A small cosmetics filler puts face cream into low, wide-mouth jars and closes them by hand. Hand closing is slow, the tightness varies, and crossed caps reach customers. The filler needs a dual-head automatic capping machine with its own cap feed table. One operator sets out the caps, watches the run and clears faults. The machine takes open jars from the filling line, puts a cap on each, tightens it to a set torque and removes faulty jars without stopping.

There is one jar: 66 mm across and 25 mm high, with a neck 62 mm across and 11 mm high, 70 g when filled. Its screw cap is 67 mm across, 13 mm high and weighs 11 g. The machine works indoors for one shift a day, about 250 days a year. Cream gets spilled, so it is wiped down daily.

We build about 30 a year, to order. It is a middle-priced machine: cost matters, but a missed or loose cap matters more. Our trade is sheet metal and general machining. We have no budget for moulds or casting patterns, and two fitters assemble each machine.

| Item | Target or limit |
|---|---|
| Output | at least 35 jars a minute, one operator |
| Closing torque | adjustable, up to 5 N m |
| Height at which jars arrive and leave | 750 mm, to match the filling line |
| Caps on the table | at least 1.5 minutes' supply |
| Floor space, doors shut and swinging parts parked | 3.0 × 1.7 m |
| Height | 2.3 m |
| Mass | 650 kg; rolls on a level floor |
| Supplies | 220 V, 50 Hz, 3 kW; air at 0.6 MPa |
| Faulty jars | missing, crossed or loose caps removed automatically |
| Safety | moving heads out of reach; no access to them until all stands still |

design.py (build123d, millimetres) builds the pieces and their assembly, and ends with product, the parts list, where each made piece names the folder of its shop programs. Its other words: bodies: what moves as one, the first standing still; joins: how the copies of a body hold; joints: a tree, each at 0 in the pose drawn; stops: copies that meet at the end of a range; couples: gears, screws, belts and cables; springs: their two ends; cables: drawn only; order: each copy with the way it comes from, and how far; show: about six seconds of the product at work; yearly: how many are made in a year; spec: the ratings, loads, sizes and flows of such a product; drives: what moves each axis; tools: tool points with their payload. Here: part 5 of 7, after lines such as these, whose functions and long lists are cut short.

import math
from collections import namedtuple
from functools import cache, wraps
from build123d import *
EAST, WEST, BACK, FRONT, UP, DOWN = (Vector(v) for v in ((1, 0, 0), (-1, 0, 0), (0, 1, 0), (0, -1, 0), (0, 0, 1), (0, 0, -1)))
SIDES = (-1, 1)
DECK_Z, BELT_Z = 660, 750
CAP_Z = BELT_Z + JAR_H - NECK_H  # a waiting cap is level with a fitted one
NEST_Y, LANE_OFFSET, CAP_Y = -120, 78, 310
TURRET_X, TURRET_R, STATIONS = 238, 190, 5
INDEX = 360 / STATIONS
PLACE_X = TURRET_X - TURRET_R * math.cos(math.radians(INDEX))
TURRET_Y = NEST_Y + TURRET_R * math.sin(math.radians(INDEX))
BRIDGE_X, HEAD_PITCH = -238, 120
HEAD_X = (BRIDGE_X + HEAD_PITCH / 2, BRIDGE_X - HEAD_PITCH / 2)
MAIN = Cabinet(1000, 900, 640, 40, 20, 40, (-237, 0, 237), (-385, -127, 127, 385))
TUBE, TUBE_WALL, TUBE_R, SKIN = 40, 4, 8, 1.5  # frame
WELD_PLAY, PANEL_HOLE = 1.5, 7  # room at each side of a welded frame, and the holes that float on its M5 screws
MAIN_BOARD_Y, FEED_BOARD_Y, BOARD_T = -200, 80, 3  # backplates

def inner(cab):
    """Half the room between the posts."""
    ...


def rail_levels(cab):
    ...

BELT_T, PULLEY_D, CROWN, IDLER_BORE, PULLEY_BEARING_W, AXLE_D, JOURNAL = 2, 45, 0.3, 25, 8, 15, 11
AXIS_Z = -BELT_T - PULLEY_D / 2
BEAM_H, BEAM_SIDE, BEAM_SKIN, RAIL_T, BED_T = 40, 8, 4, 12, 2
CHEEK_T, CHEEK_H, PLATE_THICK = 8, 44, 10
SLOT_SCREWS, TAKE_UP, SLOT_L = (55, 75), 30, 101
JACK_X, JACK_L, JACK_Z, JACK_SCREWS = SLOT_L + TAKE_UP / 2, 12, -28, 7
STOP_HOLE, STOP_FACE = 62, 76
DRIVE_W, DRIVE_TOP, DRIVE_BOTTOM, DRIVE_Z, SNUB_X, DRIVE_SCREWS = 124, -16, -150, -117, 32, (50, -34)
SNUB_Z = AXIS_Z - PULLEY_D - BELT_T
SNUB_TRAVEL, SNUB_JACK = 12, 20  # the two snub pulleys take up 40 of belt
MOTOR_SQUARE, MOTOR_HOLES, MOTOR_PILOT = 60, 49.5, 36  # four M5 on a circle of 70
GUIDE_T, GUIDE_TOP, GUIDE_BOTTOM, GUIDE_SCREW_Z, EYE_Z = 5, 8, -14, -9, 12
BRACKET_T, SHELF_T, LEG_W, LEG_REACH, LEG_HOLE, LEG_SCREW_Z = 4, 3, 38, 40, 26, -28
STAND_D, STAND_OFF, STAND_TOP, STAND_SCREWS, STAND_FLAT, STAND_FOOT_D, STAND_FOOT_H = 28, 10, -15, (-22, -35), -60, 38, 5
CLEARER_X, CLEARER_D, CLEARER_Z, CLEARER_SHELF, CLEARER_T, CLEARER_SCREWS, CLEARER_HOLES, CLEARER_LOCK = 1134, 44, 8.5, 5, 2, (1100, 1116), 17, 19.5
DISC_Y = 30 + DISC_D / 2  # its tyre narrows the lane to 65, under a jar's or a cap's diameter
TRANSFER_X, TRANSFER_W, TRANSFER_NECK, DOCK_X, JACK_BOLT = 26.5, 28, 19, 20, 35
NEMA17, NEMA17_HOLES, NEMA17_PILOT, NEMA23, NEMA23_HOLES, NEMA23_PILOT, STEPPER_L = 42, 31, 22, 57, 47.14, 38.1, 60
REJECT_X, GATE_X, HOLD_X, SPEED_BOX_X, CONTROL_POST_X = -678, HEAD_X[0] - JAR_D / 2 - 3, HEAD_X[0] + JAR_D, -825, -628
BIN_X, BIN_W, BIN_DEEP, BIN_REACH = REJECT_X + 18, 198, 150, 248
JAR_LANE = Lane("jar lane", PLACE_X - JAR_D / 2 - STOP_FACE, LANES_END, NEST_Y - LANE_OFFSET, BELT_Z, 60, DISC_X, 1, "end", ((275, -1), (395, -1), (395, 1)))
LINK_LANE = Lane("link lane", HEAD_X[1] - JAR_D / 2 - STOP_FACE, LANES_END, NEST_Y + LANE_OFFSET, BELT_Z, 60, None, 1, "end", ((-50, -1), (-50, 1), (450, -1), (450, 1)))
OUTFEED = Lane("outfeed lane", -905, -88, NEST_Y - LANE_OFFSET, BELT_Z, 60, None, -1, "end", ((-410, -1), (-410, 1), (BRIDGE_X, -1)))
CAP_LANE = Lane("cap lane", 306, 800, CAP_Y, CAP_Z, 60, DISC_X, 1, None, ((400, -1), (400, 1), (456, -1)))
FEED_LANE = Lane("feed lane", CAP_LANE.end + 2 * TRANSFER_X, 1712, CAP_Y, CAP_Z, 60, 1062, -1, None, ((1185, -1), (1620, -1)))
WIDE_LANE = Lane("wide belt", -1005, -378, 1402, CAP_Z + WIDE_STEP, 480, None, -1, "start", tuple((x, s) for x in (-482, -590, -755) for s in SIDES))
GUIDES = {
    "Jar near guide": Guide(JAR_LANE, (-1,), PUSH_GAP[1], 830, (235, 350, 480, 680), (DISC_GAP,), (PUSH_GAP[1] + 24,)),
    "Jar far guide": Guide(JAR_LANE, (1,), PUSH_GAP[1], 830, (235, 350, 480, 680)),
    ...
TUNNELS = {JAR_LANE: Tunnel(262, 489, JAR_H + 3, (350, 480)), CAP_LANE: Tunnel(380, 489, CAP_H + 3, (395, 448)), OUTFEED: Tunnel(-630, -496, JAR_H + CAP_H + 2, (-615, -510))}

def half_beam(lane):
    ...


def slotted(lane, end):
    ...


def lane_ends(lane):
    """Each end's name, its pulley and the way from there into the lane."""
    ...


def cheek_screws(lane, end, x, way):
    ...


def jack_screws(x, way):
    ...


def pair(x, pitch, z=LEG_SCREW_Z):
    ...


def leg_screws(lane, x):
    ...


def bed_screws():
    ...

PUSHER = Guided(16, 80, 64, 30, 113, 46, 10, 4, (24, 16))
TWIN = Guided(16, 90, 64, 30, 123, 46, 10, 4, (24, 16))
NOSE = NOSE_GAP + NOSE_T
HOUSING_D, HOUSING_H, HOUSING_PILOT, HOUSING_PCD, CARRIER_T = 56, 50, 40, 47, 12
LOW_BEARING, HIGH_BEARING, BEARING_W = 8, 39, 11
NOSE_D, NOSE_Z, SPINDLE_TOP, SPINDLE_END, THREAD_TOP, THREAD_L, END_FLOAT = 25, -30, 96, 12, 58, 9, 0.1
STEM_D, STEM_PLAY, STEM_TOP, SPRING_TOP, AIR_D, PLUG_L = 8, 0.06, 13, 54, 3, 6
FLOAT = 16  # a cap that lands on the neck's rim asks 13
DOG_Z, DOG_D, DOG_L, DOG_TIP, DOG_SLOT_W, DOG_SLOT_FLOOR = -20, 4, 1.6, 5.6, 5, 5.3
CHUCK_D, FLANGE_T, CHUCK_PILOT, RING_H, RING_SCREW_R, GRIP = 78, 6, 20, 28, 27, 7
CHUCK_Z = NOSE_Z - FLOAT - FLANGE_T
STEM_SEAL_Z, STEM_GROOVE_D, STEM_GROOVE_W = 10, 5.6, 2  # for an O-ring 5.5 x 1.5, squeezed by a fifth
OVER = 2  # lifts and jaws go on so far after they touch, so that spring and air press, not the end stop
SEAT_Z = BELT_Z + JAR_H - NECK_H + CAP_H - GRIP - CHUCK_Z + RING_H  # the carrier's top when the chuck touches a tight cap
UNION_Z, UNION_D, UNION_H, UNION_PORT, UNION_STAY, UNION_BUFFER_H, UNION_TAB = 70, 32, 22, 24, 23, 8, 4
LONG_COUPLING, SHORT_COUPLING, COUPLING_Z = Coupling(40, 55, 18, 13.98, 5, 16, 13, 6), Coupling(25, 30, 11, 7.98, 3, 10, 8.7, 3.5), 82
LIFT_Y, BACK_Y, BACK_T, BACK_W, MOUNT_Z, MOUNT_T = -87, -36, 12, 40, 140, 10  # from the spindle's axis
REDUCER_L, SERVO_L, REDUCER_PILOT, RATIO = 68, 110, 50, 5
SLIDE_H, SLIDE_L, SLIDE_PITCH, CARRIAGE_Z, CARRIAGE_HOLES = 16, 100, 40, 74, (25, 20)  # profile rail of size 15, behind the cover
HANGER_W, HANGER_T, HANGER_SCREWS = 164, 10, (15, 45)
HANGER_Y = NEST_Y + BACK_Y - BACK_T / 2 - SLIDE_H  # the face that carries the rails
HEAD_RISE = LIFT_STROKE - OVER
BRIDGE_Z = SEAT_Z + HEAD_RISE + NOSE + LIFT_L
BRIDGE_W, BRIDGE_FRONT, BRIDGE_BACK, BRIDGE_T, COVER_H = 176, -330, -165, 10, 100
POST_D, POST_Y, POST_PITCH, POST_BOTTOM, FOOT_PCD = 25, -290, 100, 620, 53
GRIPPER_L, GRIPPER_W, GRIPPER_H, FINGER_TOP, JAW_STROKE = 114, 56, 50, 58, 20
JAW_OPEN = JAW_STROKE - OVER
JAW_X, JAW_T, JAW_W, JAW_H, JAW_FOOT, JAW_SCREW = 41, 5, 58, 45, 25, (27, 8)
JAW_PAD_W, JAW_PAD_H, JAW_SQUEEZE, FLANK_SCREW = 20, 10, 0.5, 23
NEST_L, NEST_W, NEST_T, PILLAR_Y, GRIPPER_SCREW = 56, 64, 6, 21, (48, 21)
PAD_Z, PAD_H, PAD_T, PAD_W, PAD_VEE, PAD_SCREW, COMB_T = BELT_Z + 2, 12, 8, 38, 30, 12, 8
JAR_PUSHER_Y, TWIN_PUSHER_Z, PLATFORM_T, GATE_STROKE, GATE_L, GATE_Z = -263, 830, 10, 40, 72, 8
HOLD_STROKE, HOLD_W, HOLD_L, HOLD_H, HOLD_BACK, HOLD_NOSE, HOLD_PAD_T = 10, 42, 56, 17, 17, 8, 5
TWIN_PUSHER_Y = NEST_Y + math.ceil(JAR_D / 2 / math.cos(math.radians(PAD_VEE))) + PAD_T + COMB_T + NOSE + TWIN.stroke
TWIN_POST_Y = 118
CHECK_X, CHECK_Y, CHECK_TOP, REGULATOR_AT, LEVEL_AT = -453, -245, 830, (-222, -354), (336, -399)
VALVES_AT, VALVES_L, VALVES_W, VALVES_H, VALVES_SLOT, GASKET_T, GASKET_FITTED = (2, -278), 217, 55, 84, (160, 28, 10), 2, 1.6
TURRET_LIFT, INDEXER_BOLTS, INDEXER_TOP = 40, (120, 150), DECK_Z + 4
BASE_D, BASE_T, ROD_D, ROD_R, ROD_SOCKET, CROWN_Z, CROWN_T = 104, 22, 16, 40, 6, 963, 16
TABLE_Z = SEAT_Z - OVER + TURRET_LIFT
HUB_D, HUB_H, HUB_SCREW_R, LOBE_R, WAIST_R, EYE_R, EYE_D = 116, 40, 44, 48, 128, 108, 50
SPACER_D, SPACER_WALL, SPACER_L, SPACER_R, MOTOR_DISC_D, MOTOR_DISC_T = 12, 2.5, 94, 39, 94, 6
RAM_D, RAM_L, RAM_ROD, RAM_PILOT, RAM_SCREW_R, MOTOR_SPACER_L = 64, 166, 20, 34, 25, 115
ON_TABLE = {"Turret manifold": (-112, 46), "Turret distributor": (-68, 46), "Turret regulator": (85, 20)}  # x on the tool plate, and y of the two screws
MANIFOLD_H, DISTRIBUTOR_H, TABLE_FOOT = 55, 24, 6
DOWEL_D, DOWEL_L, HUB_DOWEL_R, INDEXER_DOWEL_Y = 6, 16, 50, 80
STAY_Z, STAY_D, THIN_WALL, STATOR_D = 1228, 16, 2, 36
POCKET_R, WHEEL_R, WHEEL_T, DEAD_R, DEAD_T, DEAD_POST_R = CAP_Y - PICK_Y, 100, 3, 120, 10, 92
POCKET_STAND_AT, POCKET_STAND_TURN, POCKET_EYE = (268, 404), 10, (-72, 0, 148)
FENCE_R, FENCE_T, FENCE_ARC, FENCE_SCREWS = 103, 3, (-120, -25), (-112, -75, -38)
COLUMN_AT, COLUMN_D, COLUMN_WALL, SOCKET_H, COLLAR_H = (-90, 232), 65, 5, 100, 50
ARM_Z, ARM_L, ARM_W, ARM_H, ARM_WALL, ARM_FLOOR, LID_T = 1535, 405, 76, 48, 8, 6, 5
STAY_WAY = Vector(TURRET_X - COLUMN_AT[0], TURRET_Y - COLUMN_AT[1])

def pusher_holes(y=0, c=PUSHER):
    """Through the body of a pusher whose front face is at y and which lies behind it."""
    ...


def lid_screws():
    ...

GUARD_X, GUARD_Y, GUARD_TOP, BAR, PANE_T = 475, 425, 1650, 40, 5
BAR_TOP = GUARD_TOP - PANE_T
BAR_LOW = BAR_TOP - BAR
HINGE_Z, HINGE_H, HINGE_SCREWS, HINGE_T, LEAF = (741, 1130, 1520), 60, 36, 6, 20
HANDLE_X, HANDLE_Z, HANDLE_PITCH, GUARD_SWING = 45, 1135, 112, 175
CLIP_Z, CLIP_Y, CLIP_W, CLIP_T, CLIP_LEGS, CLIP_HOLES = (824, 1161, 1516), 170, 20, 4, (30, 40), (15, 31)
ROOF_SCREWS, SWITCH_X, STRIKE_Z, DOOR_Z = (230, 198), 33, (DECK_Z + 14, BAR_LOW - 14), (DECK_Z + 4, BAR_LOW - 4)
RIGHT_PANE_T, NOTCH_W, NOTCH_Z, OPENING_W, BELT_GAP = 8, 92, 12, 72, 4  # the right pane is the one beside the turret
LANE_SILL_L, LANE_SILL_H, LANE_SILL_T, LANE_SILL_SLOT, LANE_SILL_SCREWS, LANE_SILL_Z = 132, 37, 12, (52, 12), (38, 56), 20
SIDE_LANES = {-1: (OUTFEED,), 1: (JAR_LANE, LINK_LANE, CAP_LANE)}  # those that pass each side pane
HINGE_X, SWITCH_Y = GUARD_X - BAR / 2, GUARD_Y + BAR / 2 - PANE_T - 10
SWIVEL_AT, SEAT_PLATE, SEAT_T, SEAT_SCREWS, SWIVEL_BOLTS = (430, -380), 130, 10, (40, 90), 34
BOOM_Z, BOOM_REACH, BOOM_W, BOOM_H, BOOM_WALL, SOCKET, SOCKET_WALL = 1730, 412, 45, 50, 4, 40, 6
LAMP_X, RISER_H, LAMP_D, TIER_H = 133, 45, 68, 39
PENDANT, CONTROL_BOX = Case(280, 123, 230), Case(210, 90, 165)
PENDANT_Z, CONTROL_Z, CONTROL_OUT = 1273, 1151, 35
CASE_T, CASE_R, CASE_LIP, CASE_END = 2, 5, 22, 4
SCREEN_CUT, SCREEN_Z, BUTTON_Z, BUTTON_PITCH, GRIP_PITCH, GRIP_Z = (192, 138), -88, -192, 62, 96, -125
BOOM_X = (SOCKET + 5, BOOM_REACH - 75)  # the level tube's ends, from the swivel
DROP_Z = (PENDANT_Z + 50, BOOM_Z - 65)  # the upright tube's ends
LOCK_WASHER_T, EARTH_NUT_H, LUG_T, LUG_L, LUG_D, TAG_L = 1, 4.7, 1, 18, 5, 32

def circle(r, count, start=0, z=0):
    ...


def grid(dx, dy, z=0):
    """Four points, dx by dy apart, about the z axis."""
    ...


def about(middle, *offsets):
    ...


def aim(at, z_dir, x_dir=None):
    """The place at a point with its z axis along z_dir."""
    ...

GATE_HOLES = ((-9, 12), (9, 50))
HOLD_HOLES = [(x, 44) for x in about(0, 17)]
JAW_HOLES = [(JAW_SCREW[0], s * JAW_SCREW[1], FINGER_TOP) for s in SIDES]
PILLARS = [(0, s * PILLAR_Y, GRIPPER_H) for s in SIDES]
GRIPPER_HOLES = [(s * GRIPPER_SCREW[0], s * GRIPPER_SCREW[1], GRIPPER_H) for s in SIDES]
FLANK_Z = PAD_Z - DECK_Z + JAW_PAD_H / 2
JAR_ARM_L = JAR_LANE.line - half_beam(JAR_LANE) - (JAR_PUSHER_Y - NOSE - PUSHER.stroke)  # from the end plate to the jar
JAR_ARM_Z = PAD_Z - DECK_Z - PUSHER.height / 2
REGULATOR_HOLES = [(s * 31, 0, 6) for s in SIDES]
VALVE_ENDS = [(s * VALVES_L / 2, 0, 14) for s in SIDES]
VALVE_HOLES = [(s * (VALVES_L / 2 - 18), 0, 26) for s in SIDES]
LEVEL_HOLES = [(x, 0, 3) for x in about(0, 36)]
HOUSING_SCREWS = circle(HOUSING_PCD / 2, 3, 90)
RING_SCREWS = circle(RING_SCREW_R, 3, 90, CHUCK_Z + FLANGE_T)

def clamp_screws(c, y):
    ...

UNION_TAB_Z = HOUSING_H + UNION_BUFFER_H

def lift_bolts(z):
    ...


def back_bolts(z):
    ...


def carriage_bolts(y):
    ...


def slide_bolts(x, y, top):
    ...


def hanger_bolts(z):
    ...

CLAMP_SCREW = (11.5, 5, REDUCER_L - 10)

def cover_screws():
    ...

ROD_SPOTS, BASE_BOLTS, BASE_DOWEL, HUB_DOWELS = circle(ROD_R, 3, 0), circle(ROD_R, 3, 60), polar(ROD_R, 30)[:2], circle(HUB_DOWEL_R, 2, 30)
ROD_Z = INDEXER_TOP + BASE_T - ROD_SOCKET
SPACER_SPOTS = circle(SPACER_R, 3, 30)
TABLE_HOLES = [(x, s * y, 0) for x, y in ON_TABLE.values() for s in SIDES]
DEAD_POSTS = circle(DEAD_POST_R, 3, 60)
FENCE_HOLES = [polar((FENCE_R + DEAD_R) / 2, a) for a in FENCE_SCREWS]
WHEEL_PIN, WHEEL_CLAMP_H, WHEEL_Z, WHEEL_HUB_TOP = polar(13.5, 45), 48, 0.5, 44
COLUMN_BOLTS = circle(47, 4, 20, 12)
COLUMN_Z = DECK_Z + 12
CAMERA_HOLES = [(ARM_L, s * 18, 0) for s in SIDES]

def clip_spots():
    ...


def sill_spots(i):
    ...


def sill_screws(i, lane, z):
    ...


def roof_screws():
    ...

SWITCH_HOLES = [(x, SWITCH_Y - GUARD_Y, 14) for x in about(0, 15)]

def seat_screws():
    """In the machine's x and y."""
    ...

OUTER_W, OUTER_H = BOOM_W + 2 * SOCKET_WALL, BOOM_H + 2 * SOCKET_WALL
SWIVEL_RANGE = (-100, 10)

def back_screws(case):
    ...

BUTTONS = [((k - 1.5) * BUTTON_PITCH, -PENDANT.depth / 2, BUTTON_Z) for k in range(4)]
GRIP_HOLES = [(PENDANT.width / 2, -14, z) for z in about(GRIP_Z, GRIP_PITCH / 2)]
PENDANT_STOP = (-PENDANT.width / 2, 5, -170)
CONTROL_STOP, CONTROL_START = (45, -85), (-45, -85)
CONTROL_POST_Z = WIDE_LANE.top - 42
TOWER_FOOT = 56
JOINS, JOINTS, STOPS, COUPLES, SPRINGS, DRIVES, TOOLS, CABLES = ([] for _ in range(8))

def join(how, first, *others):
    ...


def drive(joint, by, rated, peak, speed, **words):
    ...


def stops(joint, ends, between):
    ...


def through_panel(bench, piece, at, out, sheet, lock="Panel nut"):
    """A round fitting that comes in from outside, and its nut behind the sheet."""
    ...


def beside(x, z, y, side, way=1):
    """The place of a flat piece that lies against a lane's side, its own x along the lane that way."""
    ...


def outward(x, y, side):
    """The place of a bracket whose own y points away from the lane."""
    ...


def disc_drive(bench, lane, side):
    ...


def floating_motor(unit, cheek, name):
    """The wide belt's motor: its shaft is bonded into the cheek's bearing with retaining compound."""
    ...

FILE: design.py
def conveyor(line, lane):
    """Built on the bench: the motor's side, the pulleys, the belt from the open side, then that side."""
    wide, half, m, name = lane is WIDE_LANE, half_beam(lane), lane.motor, lane.name
    bench = line.sub(name, (Pos(lane.line, 0, lane.top) * Rot(0, 0, -90)) if wide else Pos(0, lane.line, lane.top))
    kind = lambda piece: f"Wide {piece.lower()}" if wide else piece
    if wide:
        bench.put("Wide bed", Pos(lane.start, 0, 0))
        for s in SIDES:
            bench.put("Wide rail", Pos(lane.start, s * (half - RAIL_T / 2), 0), BACK * s)
            bench.screws("Screw M5x12", [(x, s * (half - RAIL_T - BED_T), z) for x, z in bed_screws()], BACK * s)
    else:
        bench.put(f"{name.capitalize()} beam", Pos(lane.start, 0, 0))
    idle_ends = [e for e in lane_ends(lane) if lane.under or e[0] == "end"]
    idlers = [(f"{name} {end} pulley", x, AXIS_Z) for end, x, _ in idle_ends]
    idlers += [(f"{name} snub {k + 1}", lane.under + s * SNUB_X, SNUB_Z) for k, s in enumerate(SIDES) if lane.under]
    at = (lane.under, DRIVE_Z) if lane.under else (lane.start, AXIS_Z)
    plate_screws = pair(lane.under, 2 * DRIVE_SCREWS[0], DRIVE_SCREWS[1]) if lane.under else cheek_screws(lane, *lane_ends(lane)[0])
    disc_side = {JAR_LANE: -1, CAP_LANE: 1}.get(lane)

    def cheeks(s):
        for end, x, way in idle_ends:
            bench.put("Take up cheek" if slotted(lane, end) else "Fixed cheek", beside(x, AXIS_Z, s * half, s, way), BACK * s)
            bench.screws("Button screw M5x16", [(u, s * (half + CHEEK_T), z) for u, z in cheek_screws(lane, end, x, way)], FRONT * s)

    def plate_on(s):
        if s == disc_side:
            bench.mount(disc_drive(bench, lane, s), BACK * s)
        bench.screws("Button screw M5x20", [(x, s * (half + PLATE_THICK + SHELF_T * (s == disc_side)), z) for x, z in plate_screws], FRONT * s)

    def axle_screws(s):
        bench.screws("Button screw M6x20", [(x, s * (half + (CHEEK_T if z == AXIS_Z else PLATE_THICK)), z) for _, x, z in idlers], FRONT * s)

    cheeks(m)
    unit = bench.sub(f"{name} drive", beside(*at, m * half, m, -m if lane.under else 1))
    plate = unit.put("Drive motor plate" if lane.under else kind("Motor cheek"))
    if wide:
        motor = floating_motor(unit, plate, name)
    else:
        motor = unit.unit({"Gear motor head": None, "Gear motor case": None, "Gear motor shaft": name}, Pos(0, 0, PLATE_THICK))
    unit.screws("Screw M5x10" if wide else "Screw M5x12", grid(MOTOR_HOLES, MOTOR_HOLES, 5.5), UP)
    drum = unit.sub(f"{name} drive pulley", Pos(0, 0, -half))  # stands on the anvil while its bearing is pressed on
    pulley = drum.put(kind("Drive pulley"), body=name)
    rings = drum.unit({"Pulley inner ring": name, "Pulley outer ring": None}, aim((0, 0, -half), DOWN), DOWN, 15)
    join("press", rings[0], pulley)
    unit.mount(drum, DOWN)
    unit.screws("Set screw M5x16", [(21, 0, -14)], WEST, name)
    bench.mount(unit, BACK * m, 2 * half + 30)
    plate_on(m)
    onward = BACK if wide else FRONT  # the turn that takes the work toward the heads
    bench.joint(name, "hinge", (at[0], 0, at[1]), onward)
    drive(name, (motor[0], motor[-1]), *((5, 8, 300) if wide else (2.7, 4, 720)))
    followers = []
    for joint, x, z in idlers:
        roller = bench.sub(joint, aim((x, 0, z), BACK))
        shell = roller.put(kind("Idler"), body=joint)
        shaft = roller.put(kind("Axle"), travel=2 * half)
        for s in SIDES:
            rings = roller.unit({"Pulley inner ring": None, "Pulley outer ring": joint}, aim((0, 0, s * (half - JOURNAL)), UP * s), UP * s, 15)
            join("press", rings[0], shaft)
            join("press", rings[1], shell)
        bench.mount(roller, FRONT * m, 2 * half + 10)
        bench.joint(joint, "hinge", (x, 0, z), onward)
        followers.append((joint, shell, z == SNUB_Z))
    axle_screws(m)
    band = bench.put(name.capitalize() + ("" if wide else " belt"), Pos(lane.start, 0, 0), FRONT * m, 2 * half + 10)
    COUPLES.extend({"follows": joint, "drive": name, "between": [shell, pulley], "belt": band, **({"crossed": True} if snub else {})} for joint, shell, snub in followers)
    cheeks(-m)
    bench.put("Drive bearing plate" if lane.under else "Bearing cheek", beside(*at, -m * half, -m, m if lane.under else 1), FRONT * m)
    plate_on(-m)
    axle_screws(-m)
    for _, x, way in (e for e in lane_ends(lane) if e[0] == lane.jack):
        for s in SIDES:
            jack = bench.sub(f"{name} jack {s}", beside(x + way * (JACK_X + JACK_L / 2), JACK_Z, s * half, s, way))
            jack.put("Jack block")
            jack.screws(f"Bolt M4x{JACK_BOLT}", [(SLOT_L + JACK_BOLT - JACK_X - JACK_L / 2, 0, PLATE_THICK / 2)], WEST)
            bench.mount(jack, BACK * s)
            bench.screws("Button screw M4x20", [(u, s * (half + PLATE_THICK), z) for u, z in jack_screws(x, way)], FRONT * s)
    if lane.under:
        for s in SIDES:  # their tips push the snub axles' screws
            bench.screws(f"Set screw M5x{SNUB_JACK}", [(lane.under + s * (SNUB_X + 3 + SNUB_JACK), y, SNUB_Z) for y in about(0, half + PLATE_THICK / 2)], WEST * s)
        bench.put("Drive guard", Pos(lane.under, 0, 0), DOWN, 110)
        bench.screws("Button screw M4x10", [(lane.under + u, v, z) for u, v, z in grid(90, 2 * half + PLATE_THICK, DRIVE_BOTTOM - SKIN)], UP)
    for piece, g in GUIDES.items():
        for s in g.sides if g.lane is lane else ():
            bench.put(piece, beside(g.x0, 0, s * half + GUIDE_T * (s > 0), -1), UP, 30)
            shared = TUNNELS[lane].screws if lane in TUNNELS else CLEARER_SCREWS
            points = [(u, s * (half + GUIDE_T), GUIDE_SCREW_Z) for u in g.screws if u not in shared]
            if piece == "Feed near guide":
                bench.several("Guide knob", [aim(p, FRONT) for p in points[1:]], FRONT, 20)
            bench.screws("Button screw M4x12", points[:1] if piece == "Feed near guide" else points, FRONT * s)
            for u in g.eyes:
                bench.put("Barrel sensor", aim((u, s * half, EYE_Z), BACK * s), BACK * s, 15)
                bench.put("Sensor nut", aim((u, s * (half + GUIDE_T), EYE_Z), BACK * s), BACK * s, 30)
    if disc_side:
        core = bench.put("Metering disc", Pos(lane.under, disc_side * DISC_Y, 0), travel=30, body=f"{name} disc")
        join("press", bench.put("Disc tyre", Pos(lane.under, disc_side * DISC_Y, 1), travel=20, body=f"{name} disc"), core)
        bench.screws("Set screw M5x10", [(lane.under + 13.5, disc_side * DISC_Y, -6)], WEST, f"{name} disc")
    if lane in (JAR_LANE, LINK_LANE):
        bench.put("Lane stop", Pos(lane.start, 0, 0))
        bench.screws("Screw M4x20", [(lane.start + STOP_HOLE, s * (half + CHEEK_T / 2), 11.5) for s in SIDES], DOWN)
    if lane not in (FEED_LANE, WIDE_LANE):
        for x, s in lane.legs:
            bench.put("Cap lane leg" if lane is CAP_LANE else "Outfeed leg" if x == BRIDGE_X else "Jar lane leg", outward(x, s * half, s), BACK * s)
            bench.screws("Button screw M5x12", [(u, s * (half + BRACKET_T), z) for u, z in leg_screws(lane, x)], FRONT * s)
    return bench


def leg_feet(lane):
    return [(x, lane.line + s * (half_beam(lane) + LEG_HOLE)) for x, s in lane.legs]


def stand_places(lane):
    """Where the stands of a feed table's lane are, and which way they face."""
    out = half_beam(lane) + STAND_OFF
    return [((lane.line + s * out, -x), EAST * s) if lane is WIDE_LANE else ((x, lane.line + s * out), BACK * s) for x, s in lane.legs]


def air_slide(bench, name, parts, at, axis, stroke, force, speed):
    bench.joint(name, "slide", at, axis, stroke)
    stops(name, stroke, parts[::-1])
    drive(name, parts, force, force, speed)


def cartridge(bench, name):
    """A spindle in its housing, with its air union; it turns on the body of the bench, as joint name."""
    unit = bench.sub(f"{name} cartridge")
    housing = unit.put("Spindle housing")
    lower = unit.unit({"Spindle inner ring": name, "Spindle outer ring": None}, Pos(0, 0, LOW_BEARING), DOWN, 30)
    seal = unit.put("Lip seal", Pos(0, 0, -4), DOWN, 15)
    spindle = unit.put("Spindle", side=DOWN, travel=110, body=name)
    unit.put("Bearing spacer", travel=80, body=name)
    upper = unit.unit({"Spindle inner ring": name, "Spindle outer ring": None}, Pos(0, 0, HIGH_BEARING))
    unit.put("Spindle nut", Pos(0, 0, HIGH_BEARING + BEARING_W), UP, 50, name)
    unit.screws(f"Set screw M6x{PLUG_L}", [(0, 0, SPINDLE_TOP)], DOWN, name)
    unit.put("Union buffer", aim((UNION_STAY, 0, UNION_TAB_Z), DOWN), travel=10)
    unit.put("Rotary union", travel=40)
    unit.screws("Screw M4x8", [(UNION_STAY, 0, UNION_TAB_Z + UNION_TAB)], DOWN)
    join("press", housing, lower[1], seal)
    join("press", spindle, lower[0], upper[0])
    bench.mount(unit, UP, 40)
    bench.screws("Screw M4x20", [(x, y, -CARRIER_T) for x, y, _ in HOUSING_SCREWS], UP)
    bench.joint(name, "hinge", (0, 0, 0), DOWN)
    return spindle


def clamp_coupling(bench, name, c, hubs, *shafts):
    bench.screws(f"Screw M{c.m}x{c.screw}", clamp_screws(c, c.seat), FRONT, name)
    bench.via(BACK * c.d)
    join("clamp", hubs, *shafts)


def chuck_on(bench, name, spindle):
    """Spring and chuck go into the spindle's nose; the dog screw is set to depth with thread lock."""
    floats = f"{name} chuck"
    spring = bench.put("Chuck spring", Pos(0, 0, STEM_TOP), DOWN, 90, name)
    bell = bench.sub(floats, body=floats)
    chuck = bell.put("Chuck")
    bell.put("Stem seal", Pos(0, 0, STEM_SEAL_Z), travel=8)
    bell.put("Gripper ring", Pos(0, 0, CHUCK_Z - RING_H), DOWN, 10)
    bell.screws("Countersunk screw M4x12", RING_SCREWS, DOWN)
    bench.mount(bell, DOWN, 50)
    dog = bench.put("Dog screw", aim((0, DOG_TIP + 8, DOG_Z), BACK), BACK, 10, name)
    bench.joint(floats, "slide", (0, 0, NOSE_Z), UP, [0, FLOAT], on=name)
    stops(floats, [0], [chuck, dog])
    stops(floats, [FLOAT], [chuck, spindle])
    SPRINGS.append({"copy": spring, "from": [name, bench.point((0, 0, SPRING_TOP))], "to": [floats, bench.point((0, 0, STEM_TOP))]})
    TOOLS.append({"on": chuck, "at": bench.point((0, 0, CHUCK_Z - RING_H)), "payload_kg": 0.05})


def rail_hanger(bridge):
    """Both rails, each with its carriage and its head's back, go under the bridge plate as one."""
    hanger = bridge.sub("rail hanger")
    hanger.put("Rail hanger", Pos(BRIDGE_X, 0, BRIDGE_Z))
    for k, x in enumerate(HEAD_X, 1):
        head = hanger.turned(Pos(x, NEST_Y, SEAT_Z), f"head {k} lift")
        hanger.step([hanger.add("Lift rail", Pos(x, HANGER_Y, BRIDGE_Z)), head.add("Lift carriage", Pos(0, HANGER_Y - NEST_Y, 0))], BACK)
        hanger.screws("Countersunk screw M4x16", slide_bolts(x, HANGER_Y - HANGER_T, BRIDGE_Z), BACK)
        head.put("Head back", side=BACK)
        head.screws("Screw M3x16", carriage_bolts(BACK_Y + BACK_T / 2), FRONT)
    bridge.mount(hanger, DOWN)
    bridge.screws("Screw M5x16", [(BRIDGE_X + x, y, z) for x, y, z in hanger_bolts(BRIDGE_Z + 5)], DOWN)


def tightening_head(bridge, k):
    lift, name, rotor = f"head {k} lift", f"head {k} spindle", f"head {k} rotor"
    at = Pos(HEAD_X[k - 1], NEST_Y, SEAT_Z)
    front = at * aim((0, LIFT_Y, HEAD_RISE + NOSE), DOWN, FRONT)
    cylinder = [bridge.add("Lift body", front), bridge.add("Lift rods", front * Pos(0, 0, HEAD_RISE), lift)]
    bridge.step(cylinder, DOWN)
    bridge.screws("Screw M5x16", [(HEAD_X[k - 1] + x, NEST_Y + y, BRIDGE_Z + 5) for x, y, _ in lift_bolts(0)], DOWN)
    air_slide(bridge, lift, cylinder, (HEAD_X[k - 1], HANGER_Y, SEAT_Z + CARRIAGE_Z), UP, [-OVER, HEAD_RISE], 140, 200)
    arm = bridge.sub(f"head {k}", at, lift)
    arm.put("Head arm")
    spindle = cartridge(arm, name)
    hubs = arm.put("Long coupling", travel=20, body=name)
    bridge.mount(arm, BACK, 150)
    head = bridge.turned(at, lift)
    head.screws("Screw M5x20", back_bolts(-CARRIER_T), UP)
    head.screws("Screw M6x20", [(0, LIFT_Y, -CARRIER_T)], UP)
    top = head.sub(f"head {k} drive", Pos(0, 0, MOUNT_Z + MOUNT_T))
    top.put("Reducer plate", Pos(0, 0, -MOUNT_T))
    reducer = top.unit({"Reducer case": None, "Reducer input": rotor, "Reducer output": name})
    top.screws("Screw M5x20", grid(MOTOR_HOLES, MOTOR_HOLES, -MOUNT_T), UP)
    servo = top.unit({"Servo case": None, "Servo rotor": rotor}, Pos(0, 0, REDUCER_L))
    top.screws("Screw M5x16", grid(MOTOR_HOLES, MOTOR_HOLES, REDUCER_L + 7), DOWN)
    top.screws("Screw M4x12", [CLAMP_SCREW], FRONT, rotor)
    top.via(BACK * 50)
    join("clamp", reducer[1], servo[1])
    head.mount(top, UP, 50)
    head.screws("Screw M5x20", back_bolts(MOUNT_Z + MOUNT_T), DOWN)
    clamp_coupling(head, name, LONG_COUPLING, hubs, spindle, reducer[2])
    chuck_on(head, name, spindle)
    head.joint(rotor, "hinge", (0, 0, 0), DOWN)
    COUPLES.append({"follows": rotor, "drive": name, "ratio": RATIO, "between": reducer[1:], "unit": True})
    drive(name, servo, 6, 18, 1800)


def post_foot(bench, x, y, turn=0):
    at = Pos(x, y, DECK_Z) * Rot(0, 0, turn)
    bench.put("Post foot", at)
    bench.screws("Screw M6x20", [(at * Pos(*p)).position for p in circle(FOOT_PCD / 2, 3, 90, 10)], DOWN)
    return at


def lock_post(bench, at):
    bench.screws("Set screw M8x10", [(at * Pos(0, -POST_D / 2 - 10, z)).position for z in (22, 38)], (at * Pos(BACK)).position - at.position)


def head_bridge(line):
    feet = [post_foot(line, BRIDGE_X + s * POST_PITCH / 2, POST_Y) for s in SIDES]
    bridge = line.sub("head bridge")
    bridge.put("Bridge plate", Pos(BRIDGE_X, 0, BRIDGE_Z))
    rail_hanger(bridge)
    for k in (1, 2):
        tightening_head(bridge, k)
    spots = [(BRIDGE_X + s * POST_PITCH / 2, POST_Y) for s in SIDES]
    bridge.several("Bridge post", [Pos(x, y, BRIDGE_Z) for x, y in spots], DOWN, 30)
    bridge.screws("Countersunk screw M8x25", [(x, y, BRIDGE_Z + BRIDGE_T) for x, y in spots], DOWN)
    bridge.put("Head cover", Pos(BRIDGE_X, 0, BRIDGE_Z), FRONT, 180)
    for s in SIDES:
        bridge.screws("Button screw M4x8", [(BRIDGE_X + x + s * SKIN, y, BRIDGE_Z + z) for x, y, z in cover_screws() if x * s > 0], WEST * s)
    line.mount(bridge, UP, 150)
    for at in feet:
        lock_post(line, at)


def placing_head(table, k):
    name = f"placing spindle {k + 1}"
    head = table.turned(Rot(0, 0, k * INDEX) * Pos(TURRET_R, 0, 0))
    spindle = cartridge(head, name)
    hubs = head.put("Short coupling", travel=20, body=name)
    head.several("Motor spacer", [Pos(*p) for p in SPACER_SPOTS])
    top = head.sub(f"{name} drive", Pos(0, 0, MOTOR_SPACER_L + MOTOR_DISC_T))
    top.put("Motor disc", Pos(0, 0, -MOTOR_DISC_T))
    motor = top.unit({"Placing motor case": None, "Placing motor shaft": name})
    top.screws("Screw M3x10", grid(NEMA17_HOLES, NEMA17_HOLES, -MOTOR_DISC_T), UP)
    head.mount(top, UP, 30)
    head.screws("Screw M6x130", circle(SPACER_R, 3, 30, MOTOR_SPACER_L + MOTOR_DISC_T), DOWN)
    clamp_coupling(head, name, SHORT_COUPLING, hubs, spindle, motor[1])
    drive(name, motor, 0.45, 0.6, 900)
    chuck_on(head, name, spindle)


def diamond_pins(bench, holder, pairs, side):
    """One at the second point of each pair, its lands square to the line from the first, where a dowel or a spigot centres the piece."""
    places = [aim(at, side, Vector(at) - Vector(centre)) for centre, at in pairs]
    join("press", holder, *bench.several("Diamond pin", places, side, DOWEL_L))


def pin_pairs(bench, holder, pairs, side):
    """In the face on which each pair of points lies: a round dowel, pressed in half way, and a diamond pin, pressed to its shoulder."""
    join("press", holder, *bench.several("Dowel", [Pos(x, y, z - DOWEL_L / 2) for (x, y, z), _ in pairs], side, DOWEL_L))
    diamond_pins(bench, holder, pairs, side)


def turret(line):
    """Pins clock it from the deck to the tool plate."""
    rotor = line.sub("turret", Pos(TURRET_X, TURRET_Y, 0), "turret")
    base = rotor.put("Turret base", Pos(0, 0, INDEXER_TOP))
    diamond_pins(rotor, base, [((0, 0, INDEXER_TOP), (*BASE_DOWEL, INDEXER_TOP))], DOWN)  # a head is lined up on its nest within this pin's play
    join("press", rotor.put("Turret seal", Pos(0, 0, DECK_Z), DOWN, 20), base)
    rotor.several("Guide rod", [Pos(x, y, ROD_Z) for x, y, _ in ROD_SPOTS])
    rotor.screws("Screw M8x20", circle(ROD_R, 3, 0, INDEXER_TOP + 8.5), UP)
    line.mount(rotor, UP, 200)
    rotor.steps = line.steps
    rotor.screws("Screw M8x25", [(x, y, INDEXER_TOP + BASE_T - 8.5) for x, y, _ in BASE_BOLTS], DOWN)
    table = rotor.sub("turret table", Pos(0, 0, TABLE_Z), "turret lift")
    pin_pairs(table, table.put("Tool plate"), [[(x, y, -CARRIER_T) for x, y, _ in HUB_DOWELS]], DOWN)
    hub = table.sub("guide hub", Pos(0, 0, -CARRIER_T))
    hub.put("Guide hub")
    hub.several("Ball bushing", [Pos(x, y, -37) for x, y, _ in ROD_SPOTS])  # shut in by the tool plate
    table.mount(hub, DOWN)
    table.screws("Screw M6x25", circle(HUB_SCREW_R, 3, 60), DOWN)
    for piece, (x, _) in ON_TABLE.items():
        table.put(piece, Pos(x, 0, 0))
    table.screws("Screw M4x16", [(x, y, TABLE_FOOT) for x, y, _ in TABLE_HOLES], DOWN)
    for k in range(STATIONS):
        placing_head(table, k)
    crown = rotor.sub("turret crown", Pos(0, 0, CROWN_Z + CROWN_T))
    crown.put("Turret crown", Pos(0, 0, -CROWN_T))
    ram = crown.unit({"Ram body": None, "Ram rod": "turret lift"}, travel=100)
    crown.screws("Screw M5x25", circle(RAM_SCREW_R, 3, 60, -CROWN_T), UP)
    table.mount(crown, UP, 100)
    table.screws("Screw M10x30", [(0, 0, -CARRIER_T)], UP)
    rotor.mount(table, UP, 300)
    rotor.screws("Screw M8x25", circle(ROD_R, 3, 0, CROWN_Z + CROWN_T), DOWN)
    air_slide(rotor, "turret lift", ram, (0, 0, TABLE_Z), UP, [-TURRET_LIFT, 0], 990, 200)
    JOINTS[-1]["after"] = {"turret": -INDEX / 2}
    turn = math.degrees(math.atan2(-STAY_WAY.Y, -STAY_WAY.X))
    line.unit({"Slip ring rotor": "turret", "Slip ring stator": None}, Pos(TURRET_X, TURRET_Y, CROWN_Z + CROWN_T + RAM_L) * Rot(0, 0, turn), UP, 20)


def column(line):
    way = STAY_WAY.normalized()
    mast = line.sub("column", Pos(*COLUMN_AT, 0))
    tube = mast.put("Column", Pos(0, 0, COLUMN_Z) * Rot(0, 0, math.degrees(math.atan2(way.Y, way.X))))
    join("weld", mast.put("Stay", aim(way * (COLUMN_D / 2 - COLUMN_WALL) + UP * STAY_Z, way), way, 20), tube)
    mast.put("Column foot", Pos(0, 0, DECK_Z), DOWN, 100)
    mast.screws("Set screw M8x8", [(0, COLUMN_D / 2 + 8, DECK_Z + z) for z in (35, 80)], FRONT)
    line.mount(mast, -way, 25)
    line.screws("Screw M8x25", [(COLUMN_AT[0] + x, COLUMN_AT[1] + y, COLUMN_Z) for x, y, _ in COLUMN_BOLTS], DOWN)
    line.screws("Set screw M4x6", [Vector(TURRET_X, TURRET_Y, STAY_Z + 14) - way * 19], DOWN)
    arm = line.sub("top arm", Pos(*COLUMN_AT, ARM_Z))
    arm.put("Top arm")
    arm.put("Column collar", side=DOWN)
    arm.put("Camera", Pos(ARM_L, 0, 0), DOWN)
    arm.screws("Screw M5x12", [(x, y, ARM_FLOOR) for x, y, _ in circle(23, 3, 0) + CAMERA_HOLES], DOWN)
    arm.put("Top arm lid", Pos(0, 0, ARM_H))
    arm.screws("Countersunk screw M4x12", [(x, y, ARM_H + LID_T) for x, y in lid_screws()], DOWN)
    line.mount(arm, UP, 40)
    line.screws("Set screw M6x6", [(COLUMN_AT[0], COLUMN_AT[1] + COLUMN_D / 2 + 6, ARM_Z - 35)], FRONT)


POCKET_STAND = Pos(*POCKET_STAND_AT, DECK_Z) * Rot(0, 0, POCKET_STAND_TURN)


def cap_wheel(line):
    spot = Pos(PLACE_X, CAP_Y, CAP_Z)
    line.several("Spacer", [spot * Pos(x, y, -DEAD_T - SPACER_L) for x, y, _ in DEAD_POSTS])
    unit = line.sub("cap wheel unit", spot)
    unit.put("Dead plate")
    motor = unit.unit({"Wheel motor case": None, "Wheel motor shaft": "cap wheel"}, aim((0, 0, -DEAD_T), DOWN), DOWN, 30)
    unit.screws("Countersunk screw M5x20", grid(NEMA23_HOLES, NEMA23_HOLES), DOWN)
    unit.put("Cap fence")
    unit.screws("Countersunk screw M4x12", [(x, y, FENCE_T) for x, y, _ in FENCE_HOLES], DOWN)
    hub = unit.put("Wheel hub", travel=30, body="cap wheel")
    join("press", unit.put("Wheel pin", Pos(*WHEEL_PIN[:2], -6.7), body="cap wheel"), hub)
    unit.screws("Set screw M5x6", [(9.5, 0, 7)], WEST, "cap wheel")
    line.mount(unit, UP, 100)
    unit.steps = line.steps
    unit.screws("Screw M6x110", [(x, y, -6.5) for x, y, _ in DEAD_POSTS], DOWN)
    unit.put("Cap wheel", Pos(0, 0, WHEEL_Z), body="cap wheel")
    unit.put("Wheel clamp", Pos(0, 0, WHEEL_Z + WHEEL_T), body="cap wheel")
    unit.put("Wheel knob", Pos(0, 0, WHEEL_Z + WHEEL_T + WHEEL_CLAMP_H), travel=25, body="cap wheel")
    unit.joint("cap wheel", "hinge", (0, 0, 0), DOWN)
    drive("cap wheel", motor, 0.9, 1.2, 360)
    stand = line.turned(POCKET_STAND)
    stand.put("Pocket stand", travel=20)
    stand.put("Barrel sensor", Pos(*POCKET_EYE) * Pos(0, 0, -8), UP, 20)
    stand.put("Sensor nut", Pos(*POCKET_EYE) * Pos(0, 0, 8), UP, 25)


def nest(line, name, x):
    """A plate between two lanes, with a gripper under it whose jaws centre the jar and keep it from turning: 230 N on each pad at a friction of 0.8 hold 12 N m."""
    unit = line.sub(name, Pos(x, NEST_Y, DECK_Z))
    jaws = {f"{name} {word} jaw": Rot(0, 0, turn) for word, turn in (("right", 0), ("left", 180))}
    body, fingers = unit.add("Gripper body"), [unit.add("Gripper finger", at, jaw) for jaw, at in jaws.items()]
    unit.step([body, *fingers])
    for (jaw, at), finger, way in zip(jaws.items(), fingers, (EAST, WEST)):
        angle = unit.put("Jaw", at, body=jaw)
        unit.screws("Screw M4x12", [(way.X * u, v, z + JAW_T) for u, v, z in JAW_HOLES], DOWN, jaw)
        join("glue", unit.put("Jaw pad", at * Pos(0, 0, PAD_Z - DECK_Z), body=jaw), angle)
        air_slide(unit, jaw, [body, finger], (0, 0, GRIPPER_H), way, [-OVER, JAW_OPEN], 260, 100)  # a pinion in the gripper ties its two fingers
    unit.several("Nest pillar", [Pos(*p) for p in PILLARS])
    plate = unit.put("Nest plate", Pos(0, 0, BELT_Z - DECK_Z - NEST_T))
    unit.screws("Countersunk screw M5x50", [(u, v, BELT_Z - DECK_Z) for u, v, _ in PILLARS], DOWN)
    for (jaw, at), way in zip(jaws.items(), (EAST, WEST)):
        unit.several("Jaw flank", [at * Pos(0, 0, FLANK_Z) * Rot(flip, 0, 0) for flip in (0, 180)], body=jaw)
        unit.screws("Countersunk screw M4x12", [(way.X * JAW_X, y, FLANK_Z) for y in about(0, FLANK_SCREW)], -way, jaw)
    line.mount(unit, UP, 120)
    line.turned(unit.at).screws("Screw M5x65", GRIPPER_HOLES, DOWN)
    return plate


def pusher(bench, name, at, way, out=0, c=PUSHER):
    """A guided cylinder that lies flat, its front face at that point, and is drawn out so far. Throttled to 200 mm/s, it lets a jar coast by 10 at most."""
    front, kind = aim(at, way, WEST * way.Y), "Twin pusher" if c is TWIN else "Pusher"
    parts = bench.step([bench.add(f"{kind} body", front), bench.add(f"{kind} rods", front * Pos(0, 0, out), name)])
    bench.screws("Screw M4x35" if name == "reject pusher" else "Screw M4x40", [(at[0] + x, at[1] - way.Y * y, at[2] + c.height / 2) for x, y in pusher_holes(0, c)], DOWN)
    air_slide(bench, name, parts, at, -way if out else way, [0, c.stroke], 90 if out else 120, 200)
    return front * Pos(0, 0, out + NOSE)


def nose_screws(bench, kind, nose, thick, body):
    bench.screws(kind, [(nose * Pos(*p)).position for p in grid(*PUSHER.bolts, thick)], (nose * Pos(DOWN)).position - nose.position, body)


def jar_pusher_arm(line, nose):
    at = Pos(nose.position)
    line.put("Jar pusher arm", at, body="jar pusher")
    nose_screws(line, "Screw M4x12", nose, BRACKET_T, "jar pusher")
    line.put("Jar pusher pad", at * Pos(0, JAR_ARM_L, JAR_ARM_Z + BRACKET_T), body="jar pusher")
    line.screws("Button screw M4x12", [nose.position + (s * 18, JAR_ARM_L - 16, JAR_ARM_Z + BRACKET_T + 8) for s in SIDES], DOWN, "jar pusher")


def twin_pusher(line):
    name, low = "twin pusher", TWIN_PUSHER_Z - TWIN.height / 2
    foot = post_foot(line, BRIDGE_X, TWIN_POST_Y, 90)
    unit = line.sub(name)
    unit.put("Pusher platform", Pos(BRIDGE_X, TWIN_PUSHER_Y, low))
    unit.put("Pusher post", Pos(BRIDGE_X, TWIN_POST_Y, low - PLATFORM_T), DOWN)
    unit.screws("Countersunk screw M8x25", [(BRIDGE_X, TWIN_POST_Y, low)], DOWN)
    nose = pusher(unit, name, (BRIDGE_X, TWIN_PUSHER_Y, TWIN_PUSHER_Z), FRONT, c=TWIN)
    unit.put("Twin pusher comb", nose, FRONT, body=name)
    nose_screws(unit, "Screw M4x16", nose, COMB_T, name)
    y = TWIN_PUSHER_Y - NOSE
    unit.several("Twin pusher pad", [Pos(x, y - COMB_T, PAD_Z + PAD_H / 2) for x in HEAD_X], FRONT, body=name)
    unit.screws("Screw M4x20", [(x + u, y, PAD_Z + PAD_H / 2) for x in HEAD_X for u in about(0, PAD_SCREW)], FRONT, name)
    line.mount(unit, UP, 150)
    lock_post(line, foot)


def shelf_on(bench, lane, piece, x, side, pitch):
    bench.put(piece, outward(x, side * half_beam(lane), side), BACK * side)
    bench.screws("Button screw M5x12", [(u, side * (half_beam(lane) + SHELF_T), z) for u, z in pair(x, pitch)], FRONT * side)


def gate(lane):
    """Stops the second jar of a pair in front of head 1, and stays out to guide it while it is pushed; its pin reaches past the lane's middle."""
    shelf_on(lane, LINK_LANE, "Gate shelf", GATE_X, 1, 20)
    at = (GATE_X, half_beam(LINK_LANE) + 7, GATE_Z)
    parts = lane.unit({"Gate body": None, "Gate pin": "gate"}, Pos(*at))
    lane.screws("Screw M3x20", [(at[0] + x, at[1] + y, 2 * GATE_Z) for x, y in GATE_HOLES], DOWN)
    air_slide(lane, "gate", parts, at, FRONT, [0, GATE_STROKE], 47, 300)


def hold_back(lane):
    """Presses the next jar of the queue against the near guide. That opens a gap for the gate, and keeps the queue off the pair."""
    name = "hold back"
    shelf_on(lane, LINK_LANE, "Hold back shelf", HOLD_X, 1, 24)
    unit = lane.sub(name, Pos(HOLD_X, half_beam(LINK_LANE) + HOLD_BACK, 0))
    parts = unit.unit({"Hold back body": None, "Hold back rods": name})
    join("glue", unit.put("Hold back pad", aim((0, -HOLD_NOSE, PAD_Z - BELT_Z + JAW_PAD_H / 2), FRONT), FRONT, body=name), parts[1])
    air_slide(unit, name, parts, (0, 0, HOLD_H / 2), FRONT, [0, HOLD_STROKE], 94, 100)
    lane.mount(unit)
    lane.turned(Pos(HOLD_X, half_beam(LINK_LANE) + HOLD_BACK, HOLD_H)).screws("Screw M3x20", HOLD_HOLES, DOWN)

def reject_station(lane):
    name, half = "reject pusher", half_beam(OUTFEED)
    shelf_on(lane, OUTFEED, "Reject shelf", REJECT_X, -1, 48)
    nose = pusher(lane, name, (REJECT_X, -half - 10 - NOSE, 1 + PUSHER.height / 2), BACK)
    lane.put("Reject pad", nose, body=name)
    nose_screws(lane, "Screw M4x12", nose, 5.5, name)
    hopper = lane.sub("reject bin", Pos(BIN_X, half, 0))
    sheet = hopper.put("Bin floor")
    for s in SIDES:
        join("weld", hopper.put("Bin side", aim((s * BIN_W / 2 - SKIN * (s < 0), 0, 0), EAST), EAST * s), sheet)
    lane.mount(hopper, BACK)
    lane.screws("Button screw M5x10", [(x, half + SKIN, z) for x, z in pair(BIN_X, 120)], FRONT)
    lane.via(BACK * 20, UP * 100)


def deck_fittings(line):
    line.put("Check stand", Pos(CHECK_X, CHECK_Y, DECK_Z))
    line.screws("Screw M8x20", [(CHECK_X, CHECK_Y - LEG_HOLE, DECK_Z + BRACKET_T)], DOWN)
    line.put("Barrel sensor", Pos(CHECK_X, OUTFEED.line, CHECK_TOP - 15), UP, 20)
    line.put("Sensor nut", Pos(CHECK_X, OUTFEED.line, CHECK_TOP), UP, 25)
    line.put("Regulator", Pos(*REGULATOR_AT, DECK_Z), FRONT)
    line.screws("Screw M5x16", [(REGULATOR_AT[0] + x, REGULATOR_AT[1], DECK_Z + z) for x, _, z in REGULATOR_HOLES], DOWN)
    line.put("Deck level", Pos(*LEVEL_AT, DECK_Z))
    line.screws("Button screw M4x10", [(LEVEL_AT[0] + x, LEVEL_AT[1], DECK_Z + z) for x, _, z in LEVEL_HOLES], DOWN)
    line.put("Valve gasket", Pos(*VALVES_AT, DECK_Z))
    valves = line.turned(Pos(*VALVES_AT, DECK_Z + GASKET_FITTED))
    valves.put("Valve terminal")
    valves.screws("Screw M5x40", VALVE_HOLES, DOWN)
    cover = valves.sub("valve cover")
    join("weld", cover.put("Valve cover"), cover.put("Valve cover top", Pos(0, 0, VALVES_H - SKIN)))
    valves.mount(cover, UP, 90)
    for s, (x, y, z) in zip(SIDES, VALVE_ENDS):
        valves.screws("Button screw M4x10", [(x + s * SKIN, y, z)], WEST * s)


def tower(bench, x, y, z):
    parts, z = [bench.add("Tower foot", Pos(x, y, z))], z + TOWER_FOOT
    for k, colour in enumerate(("Green", "Yellow", "Red", "White")):
        parts.append(bench.add(f"{colour} tier", Pos(x, y, z + k * TIER_H)))
        parts.append(bench.add("Tier ring" if k < 3 else "Tower buzzer", Pos(x, y, z + (k + 1) * TIER_H - 7)))
    bench.step(parts, UP, 20)


def guard_top(line):
    """The four rails and their cubes are screwed together on the bench and set on the posts."""
    z, (hx, hy) = BAR_TOP - BAR / 2, (GUARD_X - BAR / 2, GUARD_Y - BAR / 2)
    top = line.sub("guard top")
    for j in SIDES:
        side = top.sub(f"guard rail {j}")
        side.put("Guard long rail", aim((-hx, j * GUARD_Y, z), EAST))
        for i in SIDES:
            side.put("Corner cube", Pos(i * GUARD_X, j * GUARD_Y, z) * Rot(0, 0, {(1, 1): 0, (-1, 1): 90, (-1, -1): 180, (1, -1): 270}[i, j]), EAST * i)
            side.screws("Screw M8x20", [(i * (hx + 5), j * GUARD_Y, z)], WEST * i)
            side.steps[-1]["travel"] = 45
        top.mount(side, BACK)
        if j < 0:
            top.several("Guard short rail", [aim((i * GUARD_X, hy, z), FRONT) for i in SIDES], BACK)
        top.screws("Screw M8x20", [(i * GUARD_X, j * (hy + 5), z) for i in SIDES], FRONT * j)
        top.steps[-1]["travel"] = 45
    line.mount(top)
    line.screws("Screw M8x20", grid(2 * GUARD_X, 2 * GUARD_Y, BAR_LOW + 5), DOWN)
    line.steps[-1]["travel"] = 45


def lane_sills(line):
    for i, lanes in SIDE_LANES.items():
        for lane in lanes:
            screws = sill_screws(i, lane, DECK_Z + LANE_SILL_H)
            line.put("Lane sill", aim((screws[0][0], lane.line, DECK_Z), EAST * i, BACK * i))
            line.screws("Screw M5x50", screws, DOWN)


def guard_sides(line):
    for i, piece, thick, clip_screw, sill_screw in ((-1, "Guard left side", PANE_T, 10, 16), (1, "Guard right side", RIGHT_PANE_T, 12, 20)):
        x, y = i * (GUARD_X + BAR / 2 - PANE_T), GUARD_Y - BAR / 2
        heels = [((x, j * y, z), FRONT * j) for j in SIDES for z in CLIP_Z] + [((x, j * CLIP_Y, BAR_LOW), DOWN) for j in SIDES]
        line.several("Pane clip", [aim(p, (WEST * i).cross(way), WEST * i) for p, way in heels], EAST * i)
        for way in (FRONT, BACK, DOWN):
            line.screws("Screw M5x35", [Vector(p) + WEST * i * CLIP_HOLES[0] + way * CLIP_T for p, w in heels if w == way], -way)
            line.via(way * 80, EAST * i * 100)
        line.steps.append({"put": [line.add(piece, aim((x - thick * (i < 0), 0, 0), EAST))], "path": [[i * 12, 0, 0], [0, 0, 200]]})
        for length, spots in ((clip_screw, clip_spots()), (sill_screw, sill_spots(i))):
            line.screws(f"Button screw M5x{length}", [(x + i * thick, y, z) for y, z in spots], WEST * i)
    line.put("Guard roof", Pos(0, 0, BAR_TOP))
    line.screws("Button screw M5x35", [(x, y, GUARD_TOP) for x, y, _ in roof_screws()], DOWN)


def door_switches(line, i, j):
    """One on the deck and one under the top rail."""
    switches = []
    for z, way, screw in ((DECK_Z, UP, "Screw M4x25"), (BAR_LOW, DOWN, "Screw M4x40")):
        seat_ = line.turned(aim((i * SWITCH_X, j * SWITCH_Y, z), way, WEST * j * way.Z))
        switches.append(seat_.put("Door switch"))
        seat_.screws(screw, SWITCH_HOLES, DOWN)
        seat_.via(UP * 60, FRONT * 100)
    return switches


def guard_door(line, i, j, switches):
    """i: toward its hinges; j: the guard's front (-1) or back."""
    name, y = f"{'front' if j < 0 else 'rear'} {'left' if i < 0 else 'right'} guard door", j * (GUARD_Y + BAR / 2)
    inward, inside = FRONT * j, y - j * PANE_T
    leaf = line.sub(name, body=name)
    pane = leaf.put("Guard door", aim((0, inside if i * j < 0 else y, 0), FRONT * i, EAST * i))
    join("glue", leaf.put("Door stile", aim((0, y, sum(DOOR_Z) / 2), DOWN * i * j, EAST * i), WEST * i, 15), pane)
    for z in HINGE_Z:
        leaf.unit({"Hinge post leaf": "frame", "Hinge door leaf": None}, aim((i * HINGE_X, y + j * HINGE_T, z), DOWN * i * j, EAST * i), -inward)
    leaf.screws("Button screw M5x10", [(i * (HINGE_X - LEAF), inside, z) for h in HINGE_Z for z in about(h, HINGE_SCREWS / 2)], -inward)
    leaf.put("Door handle", aim((i * HANDLE_X, y, HANDLE_Z), -inward), -inward)
    leaf.screws("Button screw M6x16", [(i * HANDLE_X, inside, z) for z in about(HANDLE_Z, HANDLE_PITCH / 2)], -inward)
    keepers = leaf.several("Door keeper", [aim((i * SWITCH_X, inside, z), inward) for z in STRIKE_Z], inward)
    leaf.screws("Button screw M4x12", [(x, y, z) for x in about(i * SWITCH_X, 12) for z in STRIKE_Z], inward)
    line.mount(leaf, -inward)
    line.screws("Button screw M5x35", [(i * GUARD_X, y + j * HINGE_T, z) for h in HINGE_Z for z in about(h, HINGE_SCREWS / 2)], inward)
    line.joint(name, "hinge", (i * HINGE_X, y + j * HINGE_T, HINGE_Z[1]), DOWN * i * j, [0, GUARD_SWING], holds_by="hand")
    for catch in zip(keepers, switches):
        stops(name, [0], catch)


def weld_case(bench, name, case):
    wall = bench.put(f"{name} wall")
    join("press", wall, *bench.several("Clinch nut", [aim((x, y - CASE_T, z), FRONT) for x, y, z in back_screws(case)], FRONT, 10))
    join("weld", wall, bench.put(f"{name} top", Pos(0, 0, -CASE_END)), bench.put(f"{name} bottom", Pos(0, 0, -case.height), DOWN))
    return wall


def close_case(bench, back, case):
    bench.mount(back, BACK)
    bench.screws("Button screw M4x8", [(x, y + CASE_T, z) for x, y, z in back_screws(case)], FRONT)


def pendant(line):
    boom = line.sub("pendant", Pos(*SWIVEL_AT, 0), "pendant")
    boom.put("Pendant seat", Pos(0, 0, BAR_TOP), body="frame")
    swivel = boom.unit({"Swivel base": "frame", "Swivel head": None}, Pos(0, 0, BAR_TOP + SEAT_T))
    boom.screws("Screw M5x20", grid(SWIVEL_BOLTS, SWIVEL_BOLTS, BAR_TOP), UP, "frame")
    line.mount(boom)
    line.screws("Countersunk screw M6x40", [(x, y, BAR_TOP + SEAT_T) for x, y in seat_screws()], DOWN)
    line.joint("pendant", "hinge", (*SWIVEL_AT, BOOM_Z), UP, list(SWIVEL_RANGE), holds_by=swivel)
    stops("pendant", SWIVEL_RANGE, swivel[::-1])
    boom.steps = line.steps
    boom.put("Boom tube", Pos(BOOM_X[0], 0, BOOM_Z), EAST)
    boom.put("Boom elbow", Pos(BOOM_REACH, 0, BOOM_Z), EAST)
    boom.screws("Button screw M6x12", [(x, 0, BOOM_Z + OUTER_H / 2) for x in (BOOM_X[0] + SOCKET / 2, BOOM_X[1] - SOCKET / 2)], DOWN)
    boom.put("Drop tube", aim((BOOM_REACH, 0, DROP_Z[1]), EAST, DOWN), DOWN)
    boom.screws("Button screw M6x12", [(BOOM_REACH + OUTER_H / 2, 0, DROP_Z[1] - SOCKET / 2)], WEST)
    case = boom.sub("pendant case", Pos(BOOM_REACH, 0, PENDANT_Z))
    wall = weld_case(case, "Pendant", PENDANT)
    case.put("Boom coupling")
    case.screws("Screw M5x12", circle(30, 4, 45, -CASE_END), UP)
    case.via(DOWN * 20, BACK * PENDANT.depth)
    case.put("Pendant handle", aim((PENDANT.width / 2, GRIP_HOLES[0][1], GRIP_Z), EAST), EAST)
    case.screws("Screw M5x12", [(x - CASE_T, y, z) for x, y, z in GRIP_HOLES], EAST)
    case.via(WEST * 50, BACK * PENDANT.depth)
    through_panel(case, "Stop button", PENDANT_STOP, WEST, CASE_T)
    for p in BUTTONS:
        through_panel(case, "Push button", p, FRONT, CASE_T, "Button nut")
    join("snap", case.unit({"Screen case": None, "Screen glass": None}, aim((0, -PENDANT.depth / 2, SCREEN_Z), FRONT), FRONT)[0], wall)
    back = case.sub("pendant back")
    back.put("Pendant back", aim((0, PENDANT.depth / 2, 0), BACK, WEST))
    close_case(case, back, PENDANT)
    boom.mount(case, DOWN, 50)
    boom.screws("Button screw M6x12", [(BOOM_REACH + OUTER_H / 2 + 1, 0, DROP_Z[0] + SOCKET / 2)], WEST)
    boom.put("Tower riser", Pos(LAMP_X, 0, BOOM_Z + BOOM_H / 2), UP, 10)
    tower(boom, LAMP_X, 0, BOOM_Z + BOOM_H / 2 + RISER_H)


def control_box(wide):
    """On a post at the wide belt's left rail, its buttons toward the main machine."""
    half = half_beam(WIDE_LANE)
    wide.put("Control post block", outward(CONTROL_POST_X, -half, -1), FRONT)
    wide.screws("Screw M5x65", [(x, -half - CONTROL_OUT - 20, z) for x, z in pair(CONTROL_POST_X, 34)], BACK)
    end = CONTROL_POST_X, -half - CONTROL_OUT, CONTROL_POST_Z - WIDE_LANE.top
    join("press", wide.put("Control post", Pos(*end), UP, 30), wide.put("Post bush", aim(end, DOWN), DOWN, 10))
    wide.screws("Set screw M8x8", [(CONTROL_POST_X, -half - CONTROL_OUT - POST_D / 2 - 8, -29)], BACK)
    case = wide.sub("control box", Pos(CONTROL_POST_X, -half - CONTROL_OUT, CONTROL_Z - WIDE_LANE.top) * Rot(0, 0, 180))
    weld_case(case, "Control box", CONTROL_BOX)
    join("press", case.put("Post bush", Pos(0, 0, CASE_END - CONTROL_BOX.height), travel=10), "Control box bottom-1")
    foot = Pos(0, 0, -CONTROL_BOX.height) * Rot(0, 180, 0)
    case.put("Post foot", foot, DOWN)
    case.screws("Screw M6x16", circle(FOOT_PCD / 2, 3, 90, -CONTROL_BOX.height - 10), UP)
    tower(case, 0, 0, 0)
    case.put("Gland nut", aim((0, 0, -CASE_END), DOWN), DOWN, 20)
    back = case.sub("control box back", aim((0, CONTROL_BOX.depth / 2, 0), BACK, WEST))
    back.put("Control box back")
    through_panel(back, "Stop button", (*CONTROL_STOP, CASE_T), UP, CASE_T)
    through_panel(back, "Push button", (*CONTROL_START, CASE_T), UP, CASE_T, "Button nut")
    close_case(case, back, CONTROL_BOX)
    wide.mount(case)
    case.steps = wide.steps
    lock_post(case, foot)


def clip_on(plate, rail, piece, x, z):
    join("snap", plate.put(piece, Pos(x, z, 0), UP, 20), rail)


def earth_stack(stud, *pieces):
    """On a stud that stands along z; the lug points along x."""
    z = 0
    for piece in pieces:
        stud.put(piece, Pos(0, 0, z), travel=20)
        z += {"Lock washer": LOCK_WASHER_T, "Earth nut": EARTH_NUT_H, "Earth lug": LUG_T}[piece]


def earth_stud(stud, sheet):
    stud.screws("Button screw M5x16", [(0, 0, -sheet)], UP)
    earth_stack(stud, "Lock washer", "Earth nut", "Earth lug", "Lock washer", "Earth nut")


def earth_point(top, at, z):
    """Under a deck, its lug toward the front."""
    top.put("Lock washer", aim((*at, z), DOWN), DOWN, 20)
    top.put("Earth lug", aim((*at, z - LOCK_WASHER_T), DOWN, FRONT), DOWN, 20)
    top.screws("Screw M5x10", [(*at, z - LOCK_WASHER_T - LUG_T)], UP)


def mains_fitting(panel, piece, x, y, tag="Large earth tag", lock="Panel nut"):
    """The tag under its nut earths the panel."""
    panel.put(piece, Pos(x, y, SKIN))
    panel.put(tag, Pos(x, y, -LUG_T), DOWN)
    panel.put(lock, aim((x, y, -LUG_T), DOWN), DOWN)


def backplate_in(bench, cab, plate):
    bench.mount(plate, UP, cab.top)
    y = MAIN_BOARD_Y if cab is MAIN else FEED_BOARD_Y
    for s in SIDES:
        spots = [Vector(s * (inner(cab)[0] - WELD_PLAY), y + 22, z) for z in rail_levels(cab)]
        bench.several("Board shim", [aim(p, EAST * s) for p in spots], BACK, 30)
        bench.screws("Button screw M5x10", [p + WEST * s * BOARD_T for p in spots], EAST * s)
